We sell tabletop cooking gear to homes and small restaurants, and customers keep asking for a charcoal grill that a group can cook on while seated.
We need a round tabletop charcoal grill for thinly sliced meat, for two to four people.

1. Volume is 30,000 a year. Factory cost should be no more than EUR 30 each, unpacked.
2. The round cooking surface must be at least 200 mm across. It must carry 30 N of food and tongs with less than 1 mm of sag. Users will preheat it empty over full coals.
3. It must hold at least 1 litre of charcoal and cook for an hour on one filling.
4. The user must be able to turn the heat down to a low fire, and up again, while cooking. The control should move with 2 to 15 N, stay where it is set, stay below 65 C for bare fingers, and survive a 100 N knock on its grip.
5. Most of the fat must run off without reaching the coals. The grill must catch 0.1 litre of fat in a meal without spilling.
6. The table top under the grill must stay below 70 C through an hour's cooking.
7. It must fit a space of 380 x 380 mm on the table and be no more than 145 mm high, so that people can reach and see over it.
8. It must weigh no more than 6.5 kg empty, so that one person can carry it to the table.
9. There is no mains supply or battery at the table. It will be used outdoors or under extraction.
10. Everything that fat touches must lift out by hand, without tools, for washing.
11. It must comply with EN 1860-1 and the food-contact rules.

**Design reasoning**

## What the brief fixes

One litre of lump charcoal is about 0.33 kg. I plan on a fire of about 1.5 kW, with the charcoal's container near 600 C. Both are estimates to be tested.

The load cases are 30 N on the cooking plate, 100 N on the control's grip, and an empty preheat. With no power, hot gas has to draw the air.

## Fire, water and air in 145 mm

The fire hangs in the middle of a bowl, over a dish of water. Air enters the bowl's side, crosses the dish's rim, rises through the charcoal and leaves through the plate. Heights add up from the table:

- board under the feet 11 mm, open air gap 11, iron floor 4, pips 6
- ash dish 22.5 mm, air gap 10, charcoal pot 46, pot rim to crown of plate 16.5

That makes 127 mm. The footprint is 340 mm over the grips and 336 mm from the knob to the back.

| Choice | Taken | Turned down | What settles it |
|---|---|---|---|
| Bowl | Cast iron, 4 mm | Sheet steel, 1 mm | Sheet saves about 3.5 kg, but leaves 2.7 kg on the board. At friction 0.3 that resists 0.3 x 2.7 x 9.81 x 0.102 = 0.8 Nm, and 5 N on the knob, 172 mm out, gives 0.86 Nm: an empty bowl turns with the knob. Feet, grips and damper supports would also be extra pieces |
| Table shield | Dish of water | Dry pan | Dry, I estimate 150 to 210 C at the board, which scorches it |
| Air control | Sprung band | Loose ring with 1 mm of play | The loose ring leaks round five windows: 5 x 171 x 1 = 855 mm2, 16% of the open area |
| Non-stick coat | Sol-gel ceramic | PTFE | The empty plate may reach 420 C; PTFE bears 260 C, the ceramic about 450 C |
| Hidden sheet pieces | Stainless 430 | Stainless 304 | Cost: 430 has no nickel, and scales only above about 815 C |

The cost aim also rules out a loose grate, gaskets and clips. The pot's floor is the grate, and the stack holds together by gravity.

## Keeping fat off the coals

The plate is a dome of 600 mm radius, so fat runs outward. It ends in a gutter whose lowest line lies at radius 130 mm. Twenty-eight teardrop slots start at radius 116.5 mm, outside the pot's rim at 109.3 mm, and drain into an annular water trough. A little fat still falls through the 24 radial slots onto the coals.

The trough is part of a ring that hangs on the bowl's rim, carries plate and pot, and closes the space between pot and bowl, so that the draught has to pass the coals. Below a step in its wall it holds pi x (135.3² - 106²) x 17, less the corner radii, = 0.37 l of water, which keeps the fat from burning while it lasts. Whether it lasts the hour beside the hot pot isn't shown, and must be tested over a full fire before release. Above the step, 0.16 l more fits before the liquid touches the pot's rim.

## Charcoal and table

The pot tapers from 94.5 to 86 mm radius over 45 mm, which gives 1.15 l. Its 151 holes of 7 mm give 5,800 mm2, to match the 5,500 mm2 of air inlet.

Ash falls into 0.6 l of water, 17.5 mm deep over the dish's raised middle. Three pips hold the dish off the iron floor, and the floor stands 11 mm above the board's recess with air all round.

## A damper that seals on a casting

A cast face is too rough and uneven for a close-fitting ring. The damper is therefore an open band of 0.76 mm sheet, rolled 13 mm wider than its seat, so that it springs outward against the iron. Its friction holds the setting.

Five ports of 48 x 26 mm line up with windows of 68 x 31 mm. At the other end of travel each port lies over 5 mm clear of any window. A 7 mm spacer on the M4 stem runs in a 68 mm slot, so the stroke is 61 mm and the slot's ends are the stops.

Opening drags part of the band off its seat. The water trough limits this to about 12 mm, so the six cast steps that carry the band reach 14.7 mm in.

The knob is wood and stands 3.2 mm off the iron, to stay cool.

## Materials and processes at 30,000 a year

| Piece | Material | Process | What it asks of the shape |
|---|---|---|---|
| Body | Grey iron | Sand cast round one core, rim and feet ground, heat-resistant paint | Parting at the widest line, draft, fillets, cored feet |
| Plate | Stainless 304, 0.91 mm | Blanked, domed, embossed, pierced, coated | Slots pierced after forming |
| Water ring | Stainless 304, 0.61 mm | Drawn, annealed, reverse drawn, pierced, curled | Walls that open toward the mouth |
| Charcoal pot | Stainless 430, 0.76 mm | Drawn once, pierced, curled | Holes clear of the corner radius |
| Ash dish | Stainless 430, 0.46 mm | Drawn once, trimmed, curled | Sloping wall |
| Damper | Stainless 430, 0.76 mm | Punched flat, rolled, blackened | One thickness |
| Knob | Beech | Turned, drilled, varnished | Grooves that a tool can reach |
| Base | Plywood, 15 mm | Routed, stained, varnished | Round recess |

Bought parts are the M4 x 20 weld stud, the stainless spacer tube and a self-tapping brass insert for the knob.

## Order of assembly

1. Weld the stud to the damper; screw the insert into the knob.
2. Stand the body in the board's recess. Put the band in tilted, stud first through the slot, squeeze it through the mouth and let it spring onto its seat.
3. Add spacer and knob from outside; try the full travel.
4. Lay in the dish, then ring, pot and plate.

## Check against the brief

| Need | Verdict |
|---|---|
| 1. Cost | Not costed. Served by 430 for hidden sheet, plywood, a pierced pot floor and no gaskets. Quotes for every piece and for assembly, with the changes below, must be added up against the EUR 30 before release |
| 2. Cooking surface | Met: 222 mm inside the edge drains |
| 2. Sag at 30 N | To be tested. An unpierced dome gives 3.3 x 30 x 600 / (8 x 193,000 x 0.91²) = 0.05 mm; the slots soften it |
| 2. Empty preheat | To be tested; the coat's margin is about 30 C |
| 3. Charcoal | 1 litre met: 1.15 l. The hour is to be tested: 0.38 kg x 30 MJ/kg is two hours at 1.5 kW |
| 4. Low fire | To be tested; I estimate 450 mm2 of leakage when shut, enough for up to 0.8 kW |
| 4. Control force | Missed: estimated 1 to 5 N, so too light one way on a smooth seat. It should still stay where it is set |
| 4. Below 65 C | To be tested; estimated 57 C without the spring washer |
| 4. 100 N knock | Missed by estimate: about 17 MPa on the beech round the insert, which dents across the grain near 10 MPa, and at least 230 MPa in the band at the stud's foot, near its yield. The knob needs a longer insert and the band a backing plate, both sized for this knock |
| 5. Fat | Capacity met: 0.16 l above the water step. Share kept off the coals to be tested |
| 6. Table below 70 C | To be tested; estimated 55 to 60 C with water in the dish |
| 7. Space | Met: 340 x 336 x 127 mm |
| 8. Mass | Missed: about 6.7 kg, of which 4.6 kg is iron |
| 9. No power | Met: natural draught |
| 10. Washing | Met when cold: the ring lifts by its lip with plate and pot on it, and these then tip out; the dish lifts by its flange. A hot plate needs a hook |
| 11. Standards | To be tested: the whole grill to EN 1860-1, and the pieces that touch food, coat included, for what they give off under the food-contact rules |

## Trade-offs, and what they leave open

- A stronger band would cure the light knob, but would lift further off its seat on opening and leak more. For the same reason, a setting reached by opening gives slightly more air than the same one reached by shutting. Instead, a spring washer must add 2 to 4 N of drag, for 3 to 9 N in all. It must press on the bowl from a shoulder on the spacer, as it would heat the knob if it touched the wood. At 9 N the knob turns the bowl with 9 x 0.172 = 1.55 Nm; with 5.9 kg left on the board, friction resists 0.3 x 5.9 x 9.81 x 0.102 = 1.8 Nm, which must be tested.
- The damper's thick seat and its steps cost the mass target. The wall there is up to 7.8 mm thick and may hold a small shrinkage void between windows; the first castings should be sectioned. It must be thinned from outside until the grill, additions included, is within 6.5 kg.
- The dish's water lasts about an hour by estimate. It must be topped up within the hour, as a dry grill scorches its board. Coals can outlast the water, so the board needs a bright metal heat shield, stood off the wood and reaching under the iron feet, which would otherwise lead the heat past it. Taller feet, for a deeper air gap, are in reserve.
- The pot has no handle; it is loaded and emptied with tongs, and replaced when it burns through. It must not be lifted with embers in it, as they can drop through its floor. The dish is therefore topped up through an open window, where the damper's port stands 1.5 mm above its rim; a can with a long, slim spout and a tool for the hot plate must come with the grill.

## To do next

The model that follows has none of these changes yet. All four hold up its release, the first two for safety.

1. Fit the shield; burn a full pot over a dry dish, and see whether the trough's water lasts the hour.
2. Make the can and the plate tool; try both over a full fire, and watch for steam at the window.
3. Rework knob and stem; test force, heat and knock, and that the empty bowl doesn't turn with the knob.
4. Thin the bowl; weigh the grill and add up its cost.

design.py (build123d, millimetres) builds the pieces and their assembly, and ends with product, the parts list, where each made piece names the folder of its shop programs. Its other words: bodies: what moves as one, the first standing still; joins: how the copies of a body hold; joints: a tree, each at 0 in the pose drawn; after: joints that move first; holds_by: the pair that keeps a setting, or hand, or load; loose: taken away before the rest moves; flexible: thin and springy; stops: copies that meet at the end of a range; order: each copy with the way it comes from, and how far; show: about six seconds of the product at work; carries: the load of its use; yearly: how many are made in a year; spec: the ratings, loads, sizes and flows of such a product; turn: leaves its place by turning.

FILE: design.py
"""Round tabletop charcoal grill: cast-iron bowl, water ring, charcoal pot, domed plate and a band damper."""
from math import asin, cos, degrees, hypot, radians, sin, sqrt

from build123d import *


# Base
BASE_L, BASE_W, BASE_END, BASE_T = 274, 260, 152, 15
BASE_CORNER_R, BASE_EDGE_R = 3, 1.5
RECESS_D, RECESS_DEEP = 227, 4  # locates the body's feet

# Body, with its heights above the table
WALL = 4
BELLY_R, BELLY_Z = 154.5, 69  # the widest line, where the mould parts
BOWL_R = 52  # the curve of the wall below it
SHOULDER_R, SHOULDER_Z = 151, 99
NECK_R, NECK_Z, RIM_Z = 147.5, 103, 114
BLEND_R = 3
UNDER_Z, HEEL_R = 22, 20  # the floor stands clear of the board, open to the air all round
FLOOR_Z = UNDER_Z + WALL
FEET, FOOT_AT, FOOT_D, FOOT_Z = 4, 102, 16, BASE_T - RECESS_DEEP
FOOT_FLARE, HOLLOW_D = 5, 10  # the feet are cored out from inside to an even wall, so that they freeze with the floor
PIPS, PIP_AT, PIP_D, PIP_H = 3, 74, 6, 6  # they centre the ash dish and hold it off the floor
DRAFT = 0.035  # 2 degrees
LUG_R, LUG_CROWN_R, LUG_W, LUG_Z, LUG_EDGE_R = 170, 29, 60, 55, 7
WINDOW_L, WINDOW_H = 68, 31
WINDOW_ANGLES = (50, -50, 130, -130, 180)  # from the front
SLOT_L, SLOT_H = 68, 9
MOUTH_R = 143
SEAT_R, SEAT_DRAFT = 146.7, 0.01  # the inside is upright at the height of the openings, as an unbroken seat for the damper
REST_W, REST_R = 6, 132  # a step under each opening carries the damper, also where opening drags it off its seat as far as the trough

# Damper: an open band with one port for each window. It springs out against its seat, which closes the gap,
# takes up the casting's tolerance and holds the setting; squeezed together, it passes the mouth
DAMPER_H, DAMPER_T = 38, 0.76
GAP_ANGLE, GAP_AT = 8, 90  # between its ends, behind a lug
DAMPER_FREE = 15  # degrees that it opens further when free; the knob then slides with 1 to 5 N
REST_Z = BELLY_Z - DAMPER_H / 2
PORT_L, PORT_H = 48, 26  # shut, a port is 5 clear of the windows on both sides, and under a tenth of the open area leaks

# Bought parts of the knob's M4 stem, which runs free in the slot
STUD_D, STUD_L, FLANGE_D, FLANGE_H = 4, 20, 5.5, 1  # ISO 13918 PT
SPACER_D, SPACER_BORE, SPACER_L = 7, 4.3, 10  # clamped between the stud's flange and the insert, so that neither band nor wood is squeezed
INSERT_D, INSERT_L, INSERT_PITCH = 6.5, 8, 0.75  # cuts its own thread in the knob
SWING = degrees(asin((SLOT_L - SPACER_D) / 2 / BELLY_R))  # right is open, left is shut
PORT_LAG = WINDOW_ANGLES[0] / 2 - SWING  # degrees behind its window at mid stroke

# Knob: the corners of its outline as (radius, height, fillet)
KNOB_L, HEAD_R, WAIST_R, BEAD_R, GROOVE_R, COLLAR_R = 19, 9.25, 5.5, 6.8, 6, 7.75
KNOB = [(0, 0, 0), (COLLAR_R, 0, 0.8), (COLLAR_R, 3.4, 0.8), (GROOVE_R, 3.6, 0.5), (BEAD_R, 5.6, 1.5), (WAIST_R, 7.2, 1.5), (WAIST_R, 9, 1.5),
        (HEAD_R, 12.5, 3), (HEAD_R, 17, 3), (2.5, KNOB_L, 15), (0, KNOB_L, 0)]
PILOT_D, PILOT_DEEP = 5.8, 11

# Water ring: the corners of its top face as (radius, height over the ledge, fillet)
RING_T = 0.61
LEDGE_Z = RIM_Z + RING_T
OPENING_D, POT_SEAT = 196, -5
FILL = -14  # a step in the wall marks 0.37 l of water, and leaves 0.25 l of room for fat
TROUGH = [(104, POT_SEAT, 3), (107, -31, 4), (134.5, -31, 5), (136, FILL, 2), (140.5, FILL, 2), (141, 0, 2.5)]
LIP = [(152.8, 0, 1.5), (154.5, 3.5, 2.4), (158.6, 3.5, 2.4), (158.9, 1.3, 0)]
RING = [(0, POT_SEAT, 0), *TROUGH, *LIP]
CURL_R, CURL_ANGLE = 1.5, 160  # the rims of ring, pot and dish are rolled under

# Charcoal pot and ash dish, given the same way
POT_T, POT_DEEP = 0.76, 45
POT = [(0, -POT_DEEP, 0), (86, -POT_DEEP, 6), (94.5, 0, 3.5), (109, 0, 2.4), (109.3, -2.3, 0)]
GRATE_R, GRATE_HOLE, GRATE_PITCH = 74, 7, 11.5
DISH_T, DISH_DEEP, DISH_RISE = 0.46, 26, 4  # it takes 0.6 l of water, which quenches the embers and shields floor and board from the fire
DISH = [(0, DISH_RISE, 0), (80, DISH_RISE, 5), (87, 0, 5), (99, 0, 5), (104, DISH_DEEP, 2.5), (110, DISH_DEEP, 1.8), (110.3, DISH_DEEP - 1.8, 0)]

# Plate: a dome, a gutter and a flat brim, each tangent to the last
PLATE_D, PLATE_T = 302, 0.91
DOME_R, DOME_ANGLE = 600, 12
GUTTER_R, BRIM_BEND_R, BRIM_ANGLE = 25, 6, 22
CROWN_Z = PLATE_T + (DOME_R + GUTTER_R) * (1 - cos(radians(DOME_ANGLE))) - (GUTTER_R + BRIM_BEND_R) * (1 - cos(radians(BRIM_ANGLE)))
RAY_W, RAY_END, RAY_STARTS, RAY_COUNT = 3, 77, (16, 51, 33, 51), 24
OBLONG_L, OBLONG_W, OBLONG_AT = 32, 6.5, 131.5
TEARDROP = [(116.5, 1.3, 1.2), (127, 4.3, 30), (142.5, 4.3, 4)]  # half a teardrop: radius, half width, fillet
TEARDROP_ANGLES = [side + a for side in range(0, 360, 90) for a in range(15, 76, 10)]
COMB_R, CELL_D, CELL_PITCH = 105, 5, 5.8  # the cells hold the non-stick coat, under bare ribs
CELL_DEEP = 0.15
BAND_R, BAND_W = 109.75, 2.5

ON_END = (Align.CENTER, Align.CENTER, Align.MIN)


def facing(angle, z=BELLY_Z):
    """A plane through the axis that looks outward, so many degrees from the front."""
    return Plane(Pos(0, 0, z) * Rot(0, 0, angle) * Rot(90, 0, 0))


def make_base():
    with BuildPart() as base:
        with BuildSketch() as board:
            with BuildLine():
                for side in (1, -1):
                    x, y = side * BASE_L / 2, side * BASE_END / 2
                    ThreePointArc((x, y), (0, side * BASE_W / 2), (-x, y))
                    Line((x, y), (x, -y))
            make_face()
            fillet(board.vertices(), BASE_CORNER_R)
        extrude(amount=BASE_T)
        fillet(base.edges().group_by(Axis.Z)[-1], BASE_EDGE_R)
        with Locations((0, 0, BASE_T)):
            Hole(RECESS_D / 2, RECESS_DEEP)
    return base.part


def lug(inset=0):
    """The right-hand grip, or with an inset the hollow in it."""
    half, low, high = LUG_W / 2 - inset, LUG_Z + inset, BELLY_Z + LUG_CROWN_R + 10
    side = [(half - DRAFT * abs(z - BELLY_Z), z) for z in (low, BELLY_Z, high)]
    with BuildPart() as grip:
        with BuildSketch(Plane.YZ.offset(LUG_R - LUG_CROWN_R + 2)):
            with BuildLine():
                FilletPolyline(*side, *[(-y, z) for y, z in side[::-1]], radius=[LUG_EDGE_R + 1 - inset, 50, 1, 1, 50, LUG_EDGE_R + 1 - inset], close=True)
            make_face()
        extrude(amount=LUG_CROWN_R)
        with Locations((0, 0, BELLY_Z)):
            Torus(LUG_R - LUG_CROWN_R, LUG_CROWN_R - inset, rotation=(180, 0, 90), mode=Mode.INTERSECT)
        crown = grip.faces().filter_by(GeomType.TORUS).edges()
        fillet([e for e in crown if e.center().X > LUG_R - LUG_CROWN_R + 3], LUG_EDGE_R - inset)
    return grip.part


def body_outside(stock=0):
    """The body as one solid lump, with grinding stock on rim and feet."""
    heel = (BELLY_R - BOWL_R + sqrt(BOWL_R**2 - (BELLY_Z - UNDER_Z) ** 2), UNDER_Z)
    with BuildPart() as lump:
        with BuildSketch(Plane.XZ) as half:
            with BuildLine():
                Polyline(heel, (0, UNDER_Z), (0, RIM_Z + stock), (NECK_R - DRAFT * (RIM_Z - NECK_Z) / 2, RIM_Z + stock),
                         (NECK_R, NECK_Z), (SHOULDER_R, SHOULDER_Z))
                TangentArc((BELLY_R, BELLY_Z), (SHOULDER_R, SHOULDER_Z), tangent=(0, 1))
                RadiusArc(heel, (BELLY_R, BELLY_Z), -BOWL_R)
            make_face()
            fillet(half.vertices().sort_by_distance(heel)[0], HEEL_R)
            fillet(half.vertices().filter_by_position(Axis.Y, SHOULDER_Z - 1, NECK_Z + 1), 2 * BLEND_R)
        revolve(axis=Axis.Z)
        with PolarLocations(0, 2):
            add(lug())
        fillet(lump.edges(Select.NEW), BLEND_R)
        with Locations((0, 0, FOOT_Z - stock)), PolarLocations(FOOT_AT, FEET):
            Cone(FOOT_D / 2, FOOT_D / 2 + FOOT_FLARE, FLOOR_Z - FOOT_Z, align=ON_END)
        fillet(lump.edges(Select.NEW), BLEND_R)
    return lump.part


def openings(reach):
    """The windows and the knob's slot, as plugs that end at that radius."""
    with BuildPart() as plugs:
        for angle, long, high in [(0, SLOT_L, SLOT_H), *[(a, WINDOW_L, WINDOW_H) for a in WINDOW_ANGLES]]:
            with BuildSketch(facing(angle).offset(reach)):
                SlotOverall(long, high)
            extrude(amount=REST_R - 5 - reach)
    return plugs.part


def body_room():
    """The inside of the body, which the core forms; it narrows both ways from the parting."""
    def bowl(z):
        return BELLY_R - BOWL_R + sqrt((BOWL_R - WALL) ** 2 - (BELLY_Z - z) ** 2), z

    def seat(z):
        return SEAT_R - SEAT_DRAFT * abs(z - BELLY_Z), z

    with BuildPart() as room:
        with BuildSketch(Plane.XZ) as half:
            with BuildLine():
                Polyline(bowl(FLOOR_Z), (0, FLOOR_Z), (0, RIM_Z + 1), (MOUTH_R, RIM_Z + 1), (MOUTH_R + DRAFT * (RIM_Z - NECK_Z) / 2, NECK_Z - 2),
                         seat(SHOULDER_Z - 1), seat(BELLY_Z), bowl(REST_Z))
                RadiusArc(bowl(FLOOR_Z), bowl(REST_Z), WALL - BOWL_R)
            make_face()
            fillet(half.vertices().sort_by_distance(bowl(FLOOR_Z))[0], HEEL_R - WALL)
            fillet(half.vertices().filter_by_position(Axis.Y, BELLY_Z + 1, NECK_Z), BLEND_R)
        revolve(axis=Axis.Z)
        with PolarLocations(0, 2):
            add(lug(WALL))
        fillet(room.edges(Select.NEW), BLEND_R)
        with Locations((0, 0, FOOT_Z + WALL)), PolarLocations(FOOT_AT, FEET):
            Cone(HOLLOW_D / 2, HOLLOW_D / 2 + FOOT_FLARE, FLOOR_Z - FOOT_Z, align=ON_END)
        fillet(room.edges(Select.LAST).filter_by(GeomType.CIRCLE), BLEND_R)
        with Locations((0, 0, FLOOR_Z)), PolarLocations(PIP_AT, PIPS, 90):
            Cone(PIP_D / 2 + 1, PIP_D / 2, PIP_H, align=ON_END, mode=Mode.SUBTRACT)
        fillet([e for e in room.edges(Select.LAST) if e.center().Z < FLOOR_Z + 1], BLEND_R)
        with BuildSketch(Plane.XY.offset(REST_Z)):
            with Locations(*[Rot(0, 0, angle) * Pos(0, -REST_R) for angle in (0, *WINDOW_ANGLES)]):
                Rectangle(REST_W, BELLY_R - REST_R, align=(Align.CENTER, Align.MAX))
        extrude(amount=FLOOR_Z - REST_Z, taper=-degrees(DRAFT), mode=Mode.SUBTRACT)
        fillet([e for e in room.edges(Select.NEW) if e.center().Z < REST_Z - 1], BLEND_R)
    return room.part


def make_body():
    with BuildPart() as body:
        add(body_outside())
        add(body_room(), mode=Mode.SUBTRACT)
        add(openings(LUG_R), mode=Mode.SUBTRACT)
    return body.part


def make_damper():
    with BuildPart() as damper:
        with BuildSketch(facing(GAP_AT + GAP_ANGLE / 2 - 90, 0)):
            with Locations((SEAT_R - DAMPER_T / 2, 0)):
                Rectangle(DAMPER_T, DAMPER_H)
        revolve(axis=Axis.Z, revolution_arc=360 - GAP_ANGLE)
        for angle in WINDOW_ANGLES:
            with BuildSketch(facing(angle - PORT_LAG, 0)):
                SlotOverall(PORT_L, PORT_H)
            extrude(amount=BELLY_R, mode=Mode.SUBTRACT)
    return damper.part


def top_line(corners):
    """The top face of a drawn piece, from the axis to the rim."""
    with BuildLine() as line:
        FilletPolyline(*[c[:2] for c in corners], radius=[c[2] for c in corners[1:-1]])
    return line.wire()


def curled(corners):
    """The same, with its rim rolled under."""
    with BuildLine() as line:
        top = top_line(corners)
        add(top)
        JernArc(top @ 1, top % 1, CURL_R, -CURL_ANGLE)
    return line.wire()


def drawn(line, thickness):
    """A round shell of sheet that lies under that line."""
    section = min((line.offset_2d(thickness, side=side) for side in (Side.LEFT, Side.RIGHT)), key=lambda loop: loop.bounding_box().max.Y)
    with BuildPart() as shell:
        with BuildSketch(Plane.XZ):
            with BuildLine():
                add(section)
            make_face()
        revolve(axis=Axis.Z)
    return shell.part


def honeycomb(pitch, radius):
    """Points on a hexagonal grid within a circle, in columns from front to back."""
    n = int(2 * radius / pitch)
    grid = [(i * pitch * sqrt(3) / 2, (j + i / 2) * pitch) for i in range(-n, n + 1) for j in range(-n, n + 1)]
    return [p for p in grid if hypot(*p) <= radius]


def make_water_ring(line=None):
    with BuildPart() as ring:
        add(drawn(line or curled(RING), RING_T))
        Hole(OPENING_D / 2)
    return ring.part


def make_charcoal_pot(line=None):
    with BuildPart() as pot:
        add(drawn(line or curled(POT), POT_T))
        with Locations(*honeycomb(GRATE_PITCH, GRATE_R)):
            Hole(GRATE_HOLE / 2)
    return pot.part


def make_ash_dish(line=None):
    with BuildPart() as dish:
        add(drawn(line or curled(DISH), DISH_T))
    return dish.part


def plate_line():
    with BuildLine() as line:
        dome = JernArc((0, CROWN_Z), (1, 0), DOME_R, -DOME_ANGLE)
        gutter = JernArc(dome @ 1, dome % 1, GUTTER_R, DOME_ANGLE + BRIM_ANGLE)
        bend = JernArc(gutter @ 1, gutter % 1, BRIM_BEND_R, -BRIM_ANGLE)
        Line(bend @ 1, (PLATE_D / 2, PLATE_T))
    return line.wire()


def plate_slots():
    """Every slot of the plate as (angle, corners), each corner (x, y, fillet) before it is turned."""
    def both(half):
        return [(x, -y, r) for x, y, r in half] + half[::-1]

    def oblong(x0, x1, half_width):
        r = min(x1 - x0, 2 * half_width) / 2 - 0.05
        return both([(x0, half_width, r), (x1, half_width, r)])

    rays = [(k * 360 / RAY_COUNT, oblong(RAY_STARTS[k % 4], RAY_END, RAY_W / 2)) for k in range(RAY_COUNT)]
    lifts = [(a, oblong(OBLONG_AT - OBLONG_W / 2, OBLONG_AT + OBLONG_W / 2, OBLONG_L / 2)) for a in range(0, 360, 90)]
    return rays + lifts + [(a, both(TEARDROP)) for a in TEARDROP_ANGLES]


def cells(under=0):
    """The honeycomb and the band round it, as they are sunk into the dome's top face, or the face so far under it."""
    centre, radius = Vector(0, 0, CROWN_Z - DOME_R), DOME_R - under
    with BuildPart(mode=Mode.PRIVATE) as cell:
        with BuildSketch():
            RegularPolygon(CELL_D / 2, 8, major_radius=False, rotation=22.5)
        extrude(amount=CELL_DEEP, both=True)
    with BuildPart(mode=Mode.PRIVATE) as band:
        with BuildSketch(Plane.XZ):
            with Locations(Pos(0, centre.Z) * Rot(0, 0, -degrees(asin(BAND_R / DOME_R))) * Pos(0, radius)):
                Rectangle(BAND_W, 2 * CELL_DEEP)
        revolve(axis=Axis.Z)
    ways = [Vector(x, y, sqrt(DOME_R**2 - x**2 - y**2)) / DOME_R for x, y in honeycomb(CELL_PITCH, COMB_R)]
    return [band.solid(), *[Plane(centre + way * radius, (way.Z, 0, -way.X), way) * cell.solid() for way in ways]]


def make_plate():
    with BuildPart() as plate:
        add(drawn(plate_line(), PLATE_T))
        add(cells(), mode=Mode.SUBTRACT)  # they stand out as far underneath, which isn't drawn
        with BuildSketch():
            for angle, corners in plate_slots():
                with BuildLine(Rot(0, 0, angle)):
                    FilletPolyline(*[c[:2] for c in corners], radius=[c[2] for c in corners], close=True)
                make_face()
        extrude(amount=2 * CROWN_Z, both=True, mode=Mode.SUBTRACT)
    return plate.part


def make_knob():
    with BuildPart() as knob:
        with BuildSketch(Plane.XZ):
            with BuildLine():
                add(top_line(KNOB))
                Line((0, 0), (0, KNOB_L))
            make_face()
        revolve(axis=Axis.Z)
        Hole(PILOT_D / 2, PILOT_DEEP)
    return knob.part


def sleeve(outside, bore, length):
    with BuildPart() as tube:
        with BuildSketch():
            Circle(outside / 2)
            Circle(bore / 2, mode=Mode.SUBTRACT)
        extrude(amount=length)
    return tube.part


def make_stud():
    with BuildPart() as stud:
        Cylinder(FLANGE_D / 2, FLANGE_H, align=ON_END)
        Cylinder(STUD_D / 2, STUD_L, align=ON_END)
    return stud.part


def on_stem(radius):
    return facing(0).offset(radius).location


if __name__ == "__main__":
    spacer_end = SEAT_R + FLANGE_H + SPACER_L
    assembly = Compound(children=[
        make_base(),  # Base-1
        make_body(),  # Body-1
        Pos(0, 0, BELLY_Z) * make_damper(),  # Damper-1
        on_stem(SEAT_R) * make_stud(),  # Stem stud-1
        on_stem(SEAT_R + FLANGE_H) * sleeve(SPACER_D, SPACER_BORE, SPACER_L),  # Spacer-1
        on_stem(spacer_end) * sleeve(INSERT_D, STUD_D, INSERT_L),  # Knob insert-1
        on_stem(spacer_end) * make_knob(),  # Knob-1
        Pos(0, 0, FLOOR_Z + PIP_H + DISH_T - DISH_RISE) * make_ash_dish(),  # Ash dish-1
        Pos(0, 0, LEDGE_Z) * make_water_ring(),  # Water ring-1
        Pos(0, 0, LEDGE_Z + POT_SEAT + POT_T) * make_charcoal_pot(),  # Charcoal pot-1
        Pos(0, 0, LEDGE_Z) * make_plate(),  # Plate-1
    ])

UP, FRONT, BACK = [0, 0, 1], [0, -1, 0], [0, 1, 0]
product = {
    "name": "Round tabletop charcoal grill",
    "yearly": 30000,
    "pieces": {
        "Base": {"folder": "base", "material": "plywood", "finish": "#5e1f27 varnish"},
        "Body": {"folder": "body", "material": "cast iron", "finish": "#68686b paint", "inside": "black paint"},  # heat-proof silver hammertone over a black coat
        "Damper": {"folder": "damper", "material": "stainless steel 430", "finish": "blackened steel", "flexible": True},
        "Knob": {"folder": "knob", "material": "beech", "finish": "#963c18 varnish"},
        "Ash dish": {"folder": "ash_dish", "material": "stainless steel 430", "finish": "stainless steel"},
        "Water ring": {"folder": "water_ring", "material": "stainless steel 304", "finish": "polished stainless steel"},
        "Charcoal pot": {"folder": "charcoal_pot", "material": "stainless steel 430", "finish": "stainless steel"},
        "Plate": {"folder": "plate", "material": "stainless steel 304", "finish": "stainless steel"},  # sol-gel ceramic non-stick in its cells, as it is preheated empty over the coals
        "Stem stud": {"bought": f"weld stud M{STUD_D} x {STUD_L}, ISO 13918 PT, stainless A2", "material": "stainless steel 304", "finish": "stainless steel", "grams": 1.7,
                      "threads": [{"male": True, "d": STUD_D, "pitch": 0.7, "from": [0, 0, 2], "to": [0, 0, STUD_L]}]},
        "Spacer": {"bought": f"stainless spacer tube {SPACER_D} x {SPACER_BORE} x {SPACER_L}", "material": "stainless steel 304", "finish": "stainless steel", "grams": 1.9},
        "Knob insert": {"bought": f"self-tapping brass insert with cutting slot M{STUD_D} x {INSERT_L}, outside {INSERT_D} x {INSERT_PITCH}", "material": "brass", "finish": "brass", "grams": 1.2,
                        "threads": [{"male": False, "d": STUD_D, "pitch": 0.7, "from": [0, 0, INSERT_L], "to": [0, 0, 0]},
                                    {"male": True, "d": INSERT_D, "pitch": -INSERT_PITCH, "from": [0, 0, 0], "to": [0, 0, INSERT_L]}]},
    },
    "bodies": {"grill": ["Body-1"],
               "damper": ["Damper-1", "Stem stud-1", "Spacer-1", "Knob insert-1", "Knob-1"],
               "ring": ["Water ring-1"], "pot": ["Charcoal pot-1"], "plate": ["Plate-1"]},
    "joins": [["Body-1", "Base-1", "rests"], ["Ash dish-1", "Body-1", "rests"], ["Stem stud-1", "Damper-1", "weld"]],  # a capacitor-discharge stud weld
    "joints": [{"name": "draught", "type": "hinge", "on": "grill", "moves": "damper", "at": [0, 0, BELLY_Z], "axis": UP,
                "range": [-SWING, SWING], "holds_by": ["Damper-1", "Body-1"]},
               # These three lie loose, turn freely and lift right out; their ranges only take them clear
               {"name": "lift plate", "type": "slide", "on": "ring", "moves": "plate", "at": [0, 0, LEDGE_Z], "axis": UP, "range": [0, 120], "loose": True},
               {"name": "lift pot", "type": "slide", "on": "ring", "moves": "pot", "at": [0, 0, LEDGE_Z], "axis": UP, "range": [0, 70], "loose": True, "after": {"lift plate": 120}},
               {"name": "lift ring", "type": "slide", "on": "grill", "moves": "ring", "at": [0, 0, RIM_Z], "axis": UP, "range": [0, 70], "loose": True}],
    "stops": [{"joint": "draught", "at": end, "between": ["Spacer-1", "Body-1"]} for end in (-SWING, SWING)],

    "order": [{"put": ["Base-1"]},
              {"put": ["Body-1"], "from": UP, "travel": 30},
              {"group": "band", "steps": [{"put": ["Damper-1"]}, {"put": ["Stem stud-1"], "from": FRONT, "travel": 30}]},
              # The band goes in tilted, stud first, and is squeezed as it swings down through the mouth.
              {"put": ["@band"], "turn": {"at": [0, -SEAT_R - WALL, BELLY_Z], "axis": [1, 0, 0], "angle": 20}, "path": [[0, 30, 11], [0, 0, 80]]},
              {"put": ["Spacer-1"], "from": FRONT, "travel": 30},
              {"group": "knob", "steps": [{"put": ["Knob-1"]}, {"put": ["Knob insert-1"], "from": BACK, "travel": 15}]},
              {"put": ["@knob"], "from": FRONT, "travel": 30},
              *[{"put": [copy], "from": UP, "travel": 120} for copy in ("Ash dish-1", "Water ring-1", "Charcoal pot-1", "Plate-1")]],
    "show": [{"move": {"lift plate": 90}, "seconds": 1.2}, {"move": {"lift plate": 0}, "seconds": 1.2},
             {"move": {"draught": SWING}, "seconds": 1}, {"move": {"draught": -SWING}, "seconds": 2}, {"move": {"draught": 0}, "seconds": 1}],
    "carries": [{"on": ["Plate-1"], "newtons": 30}, {"on": ["Charcoal pot-1"], "newtons": 5}, {"on": ["Water ring-1"], "newtons": 5}, {"on": ["Ash dish-1"], "newtons": 6}],
    "spec": {"size": [2 * LUG_R, None, None], "hot": {"Charcoal pot-1": 600, "Plate-1": 420},
             "loads": [{"joint": "draught", "newtons": 100}, {"on": "Knob-1", "newtons": 100, "way": [0, 0, -1]}],
             "work": [{"drive": "draught", "by": "finger", "out": "draught", "travel": 22}],
             "flows": [{"of": "air", "bar": 0, "in": [0, BELLY_R - 5, BELLY_Z], "out": [0, -RAY_END / 2, LEDGE_Z + CROWN_Z - 2], "open": {"draught": SWING}, "shut": {"draught": -SWING}}]},
}
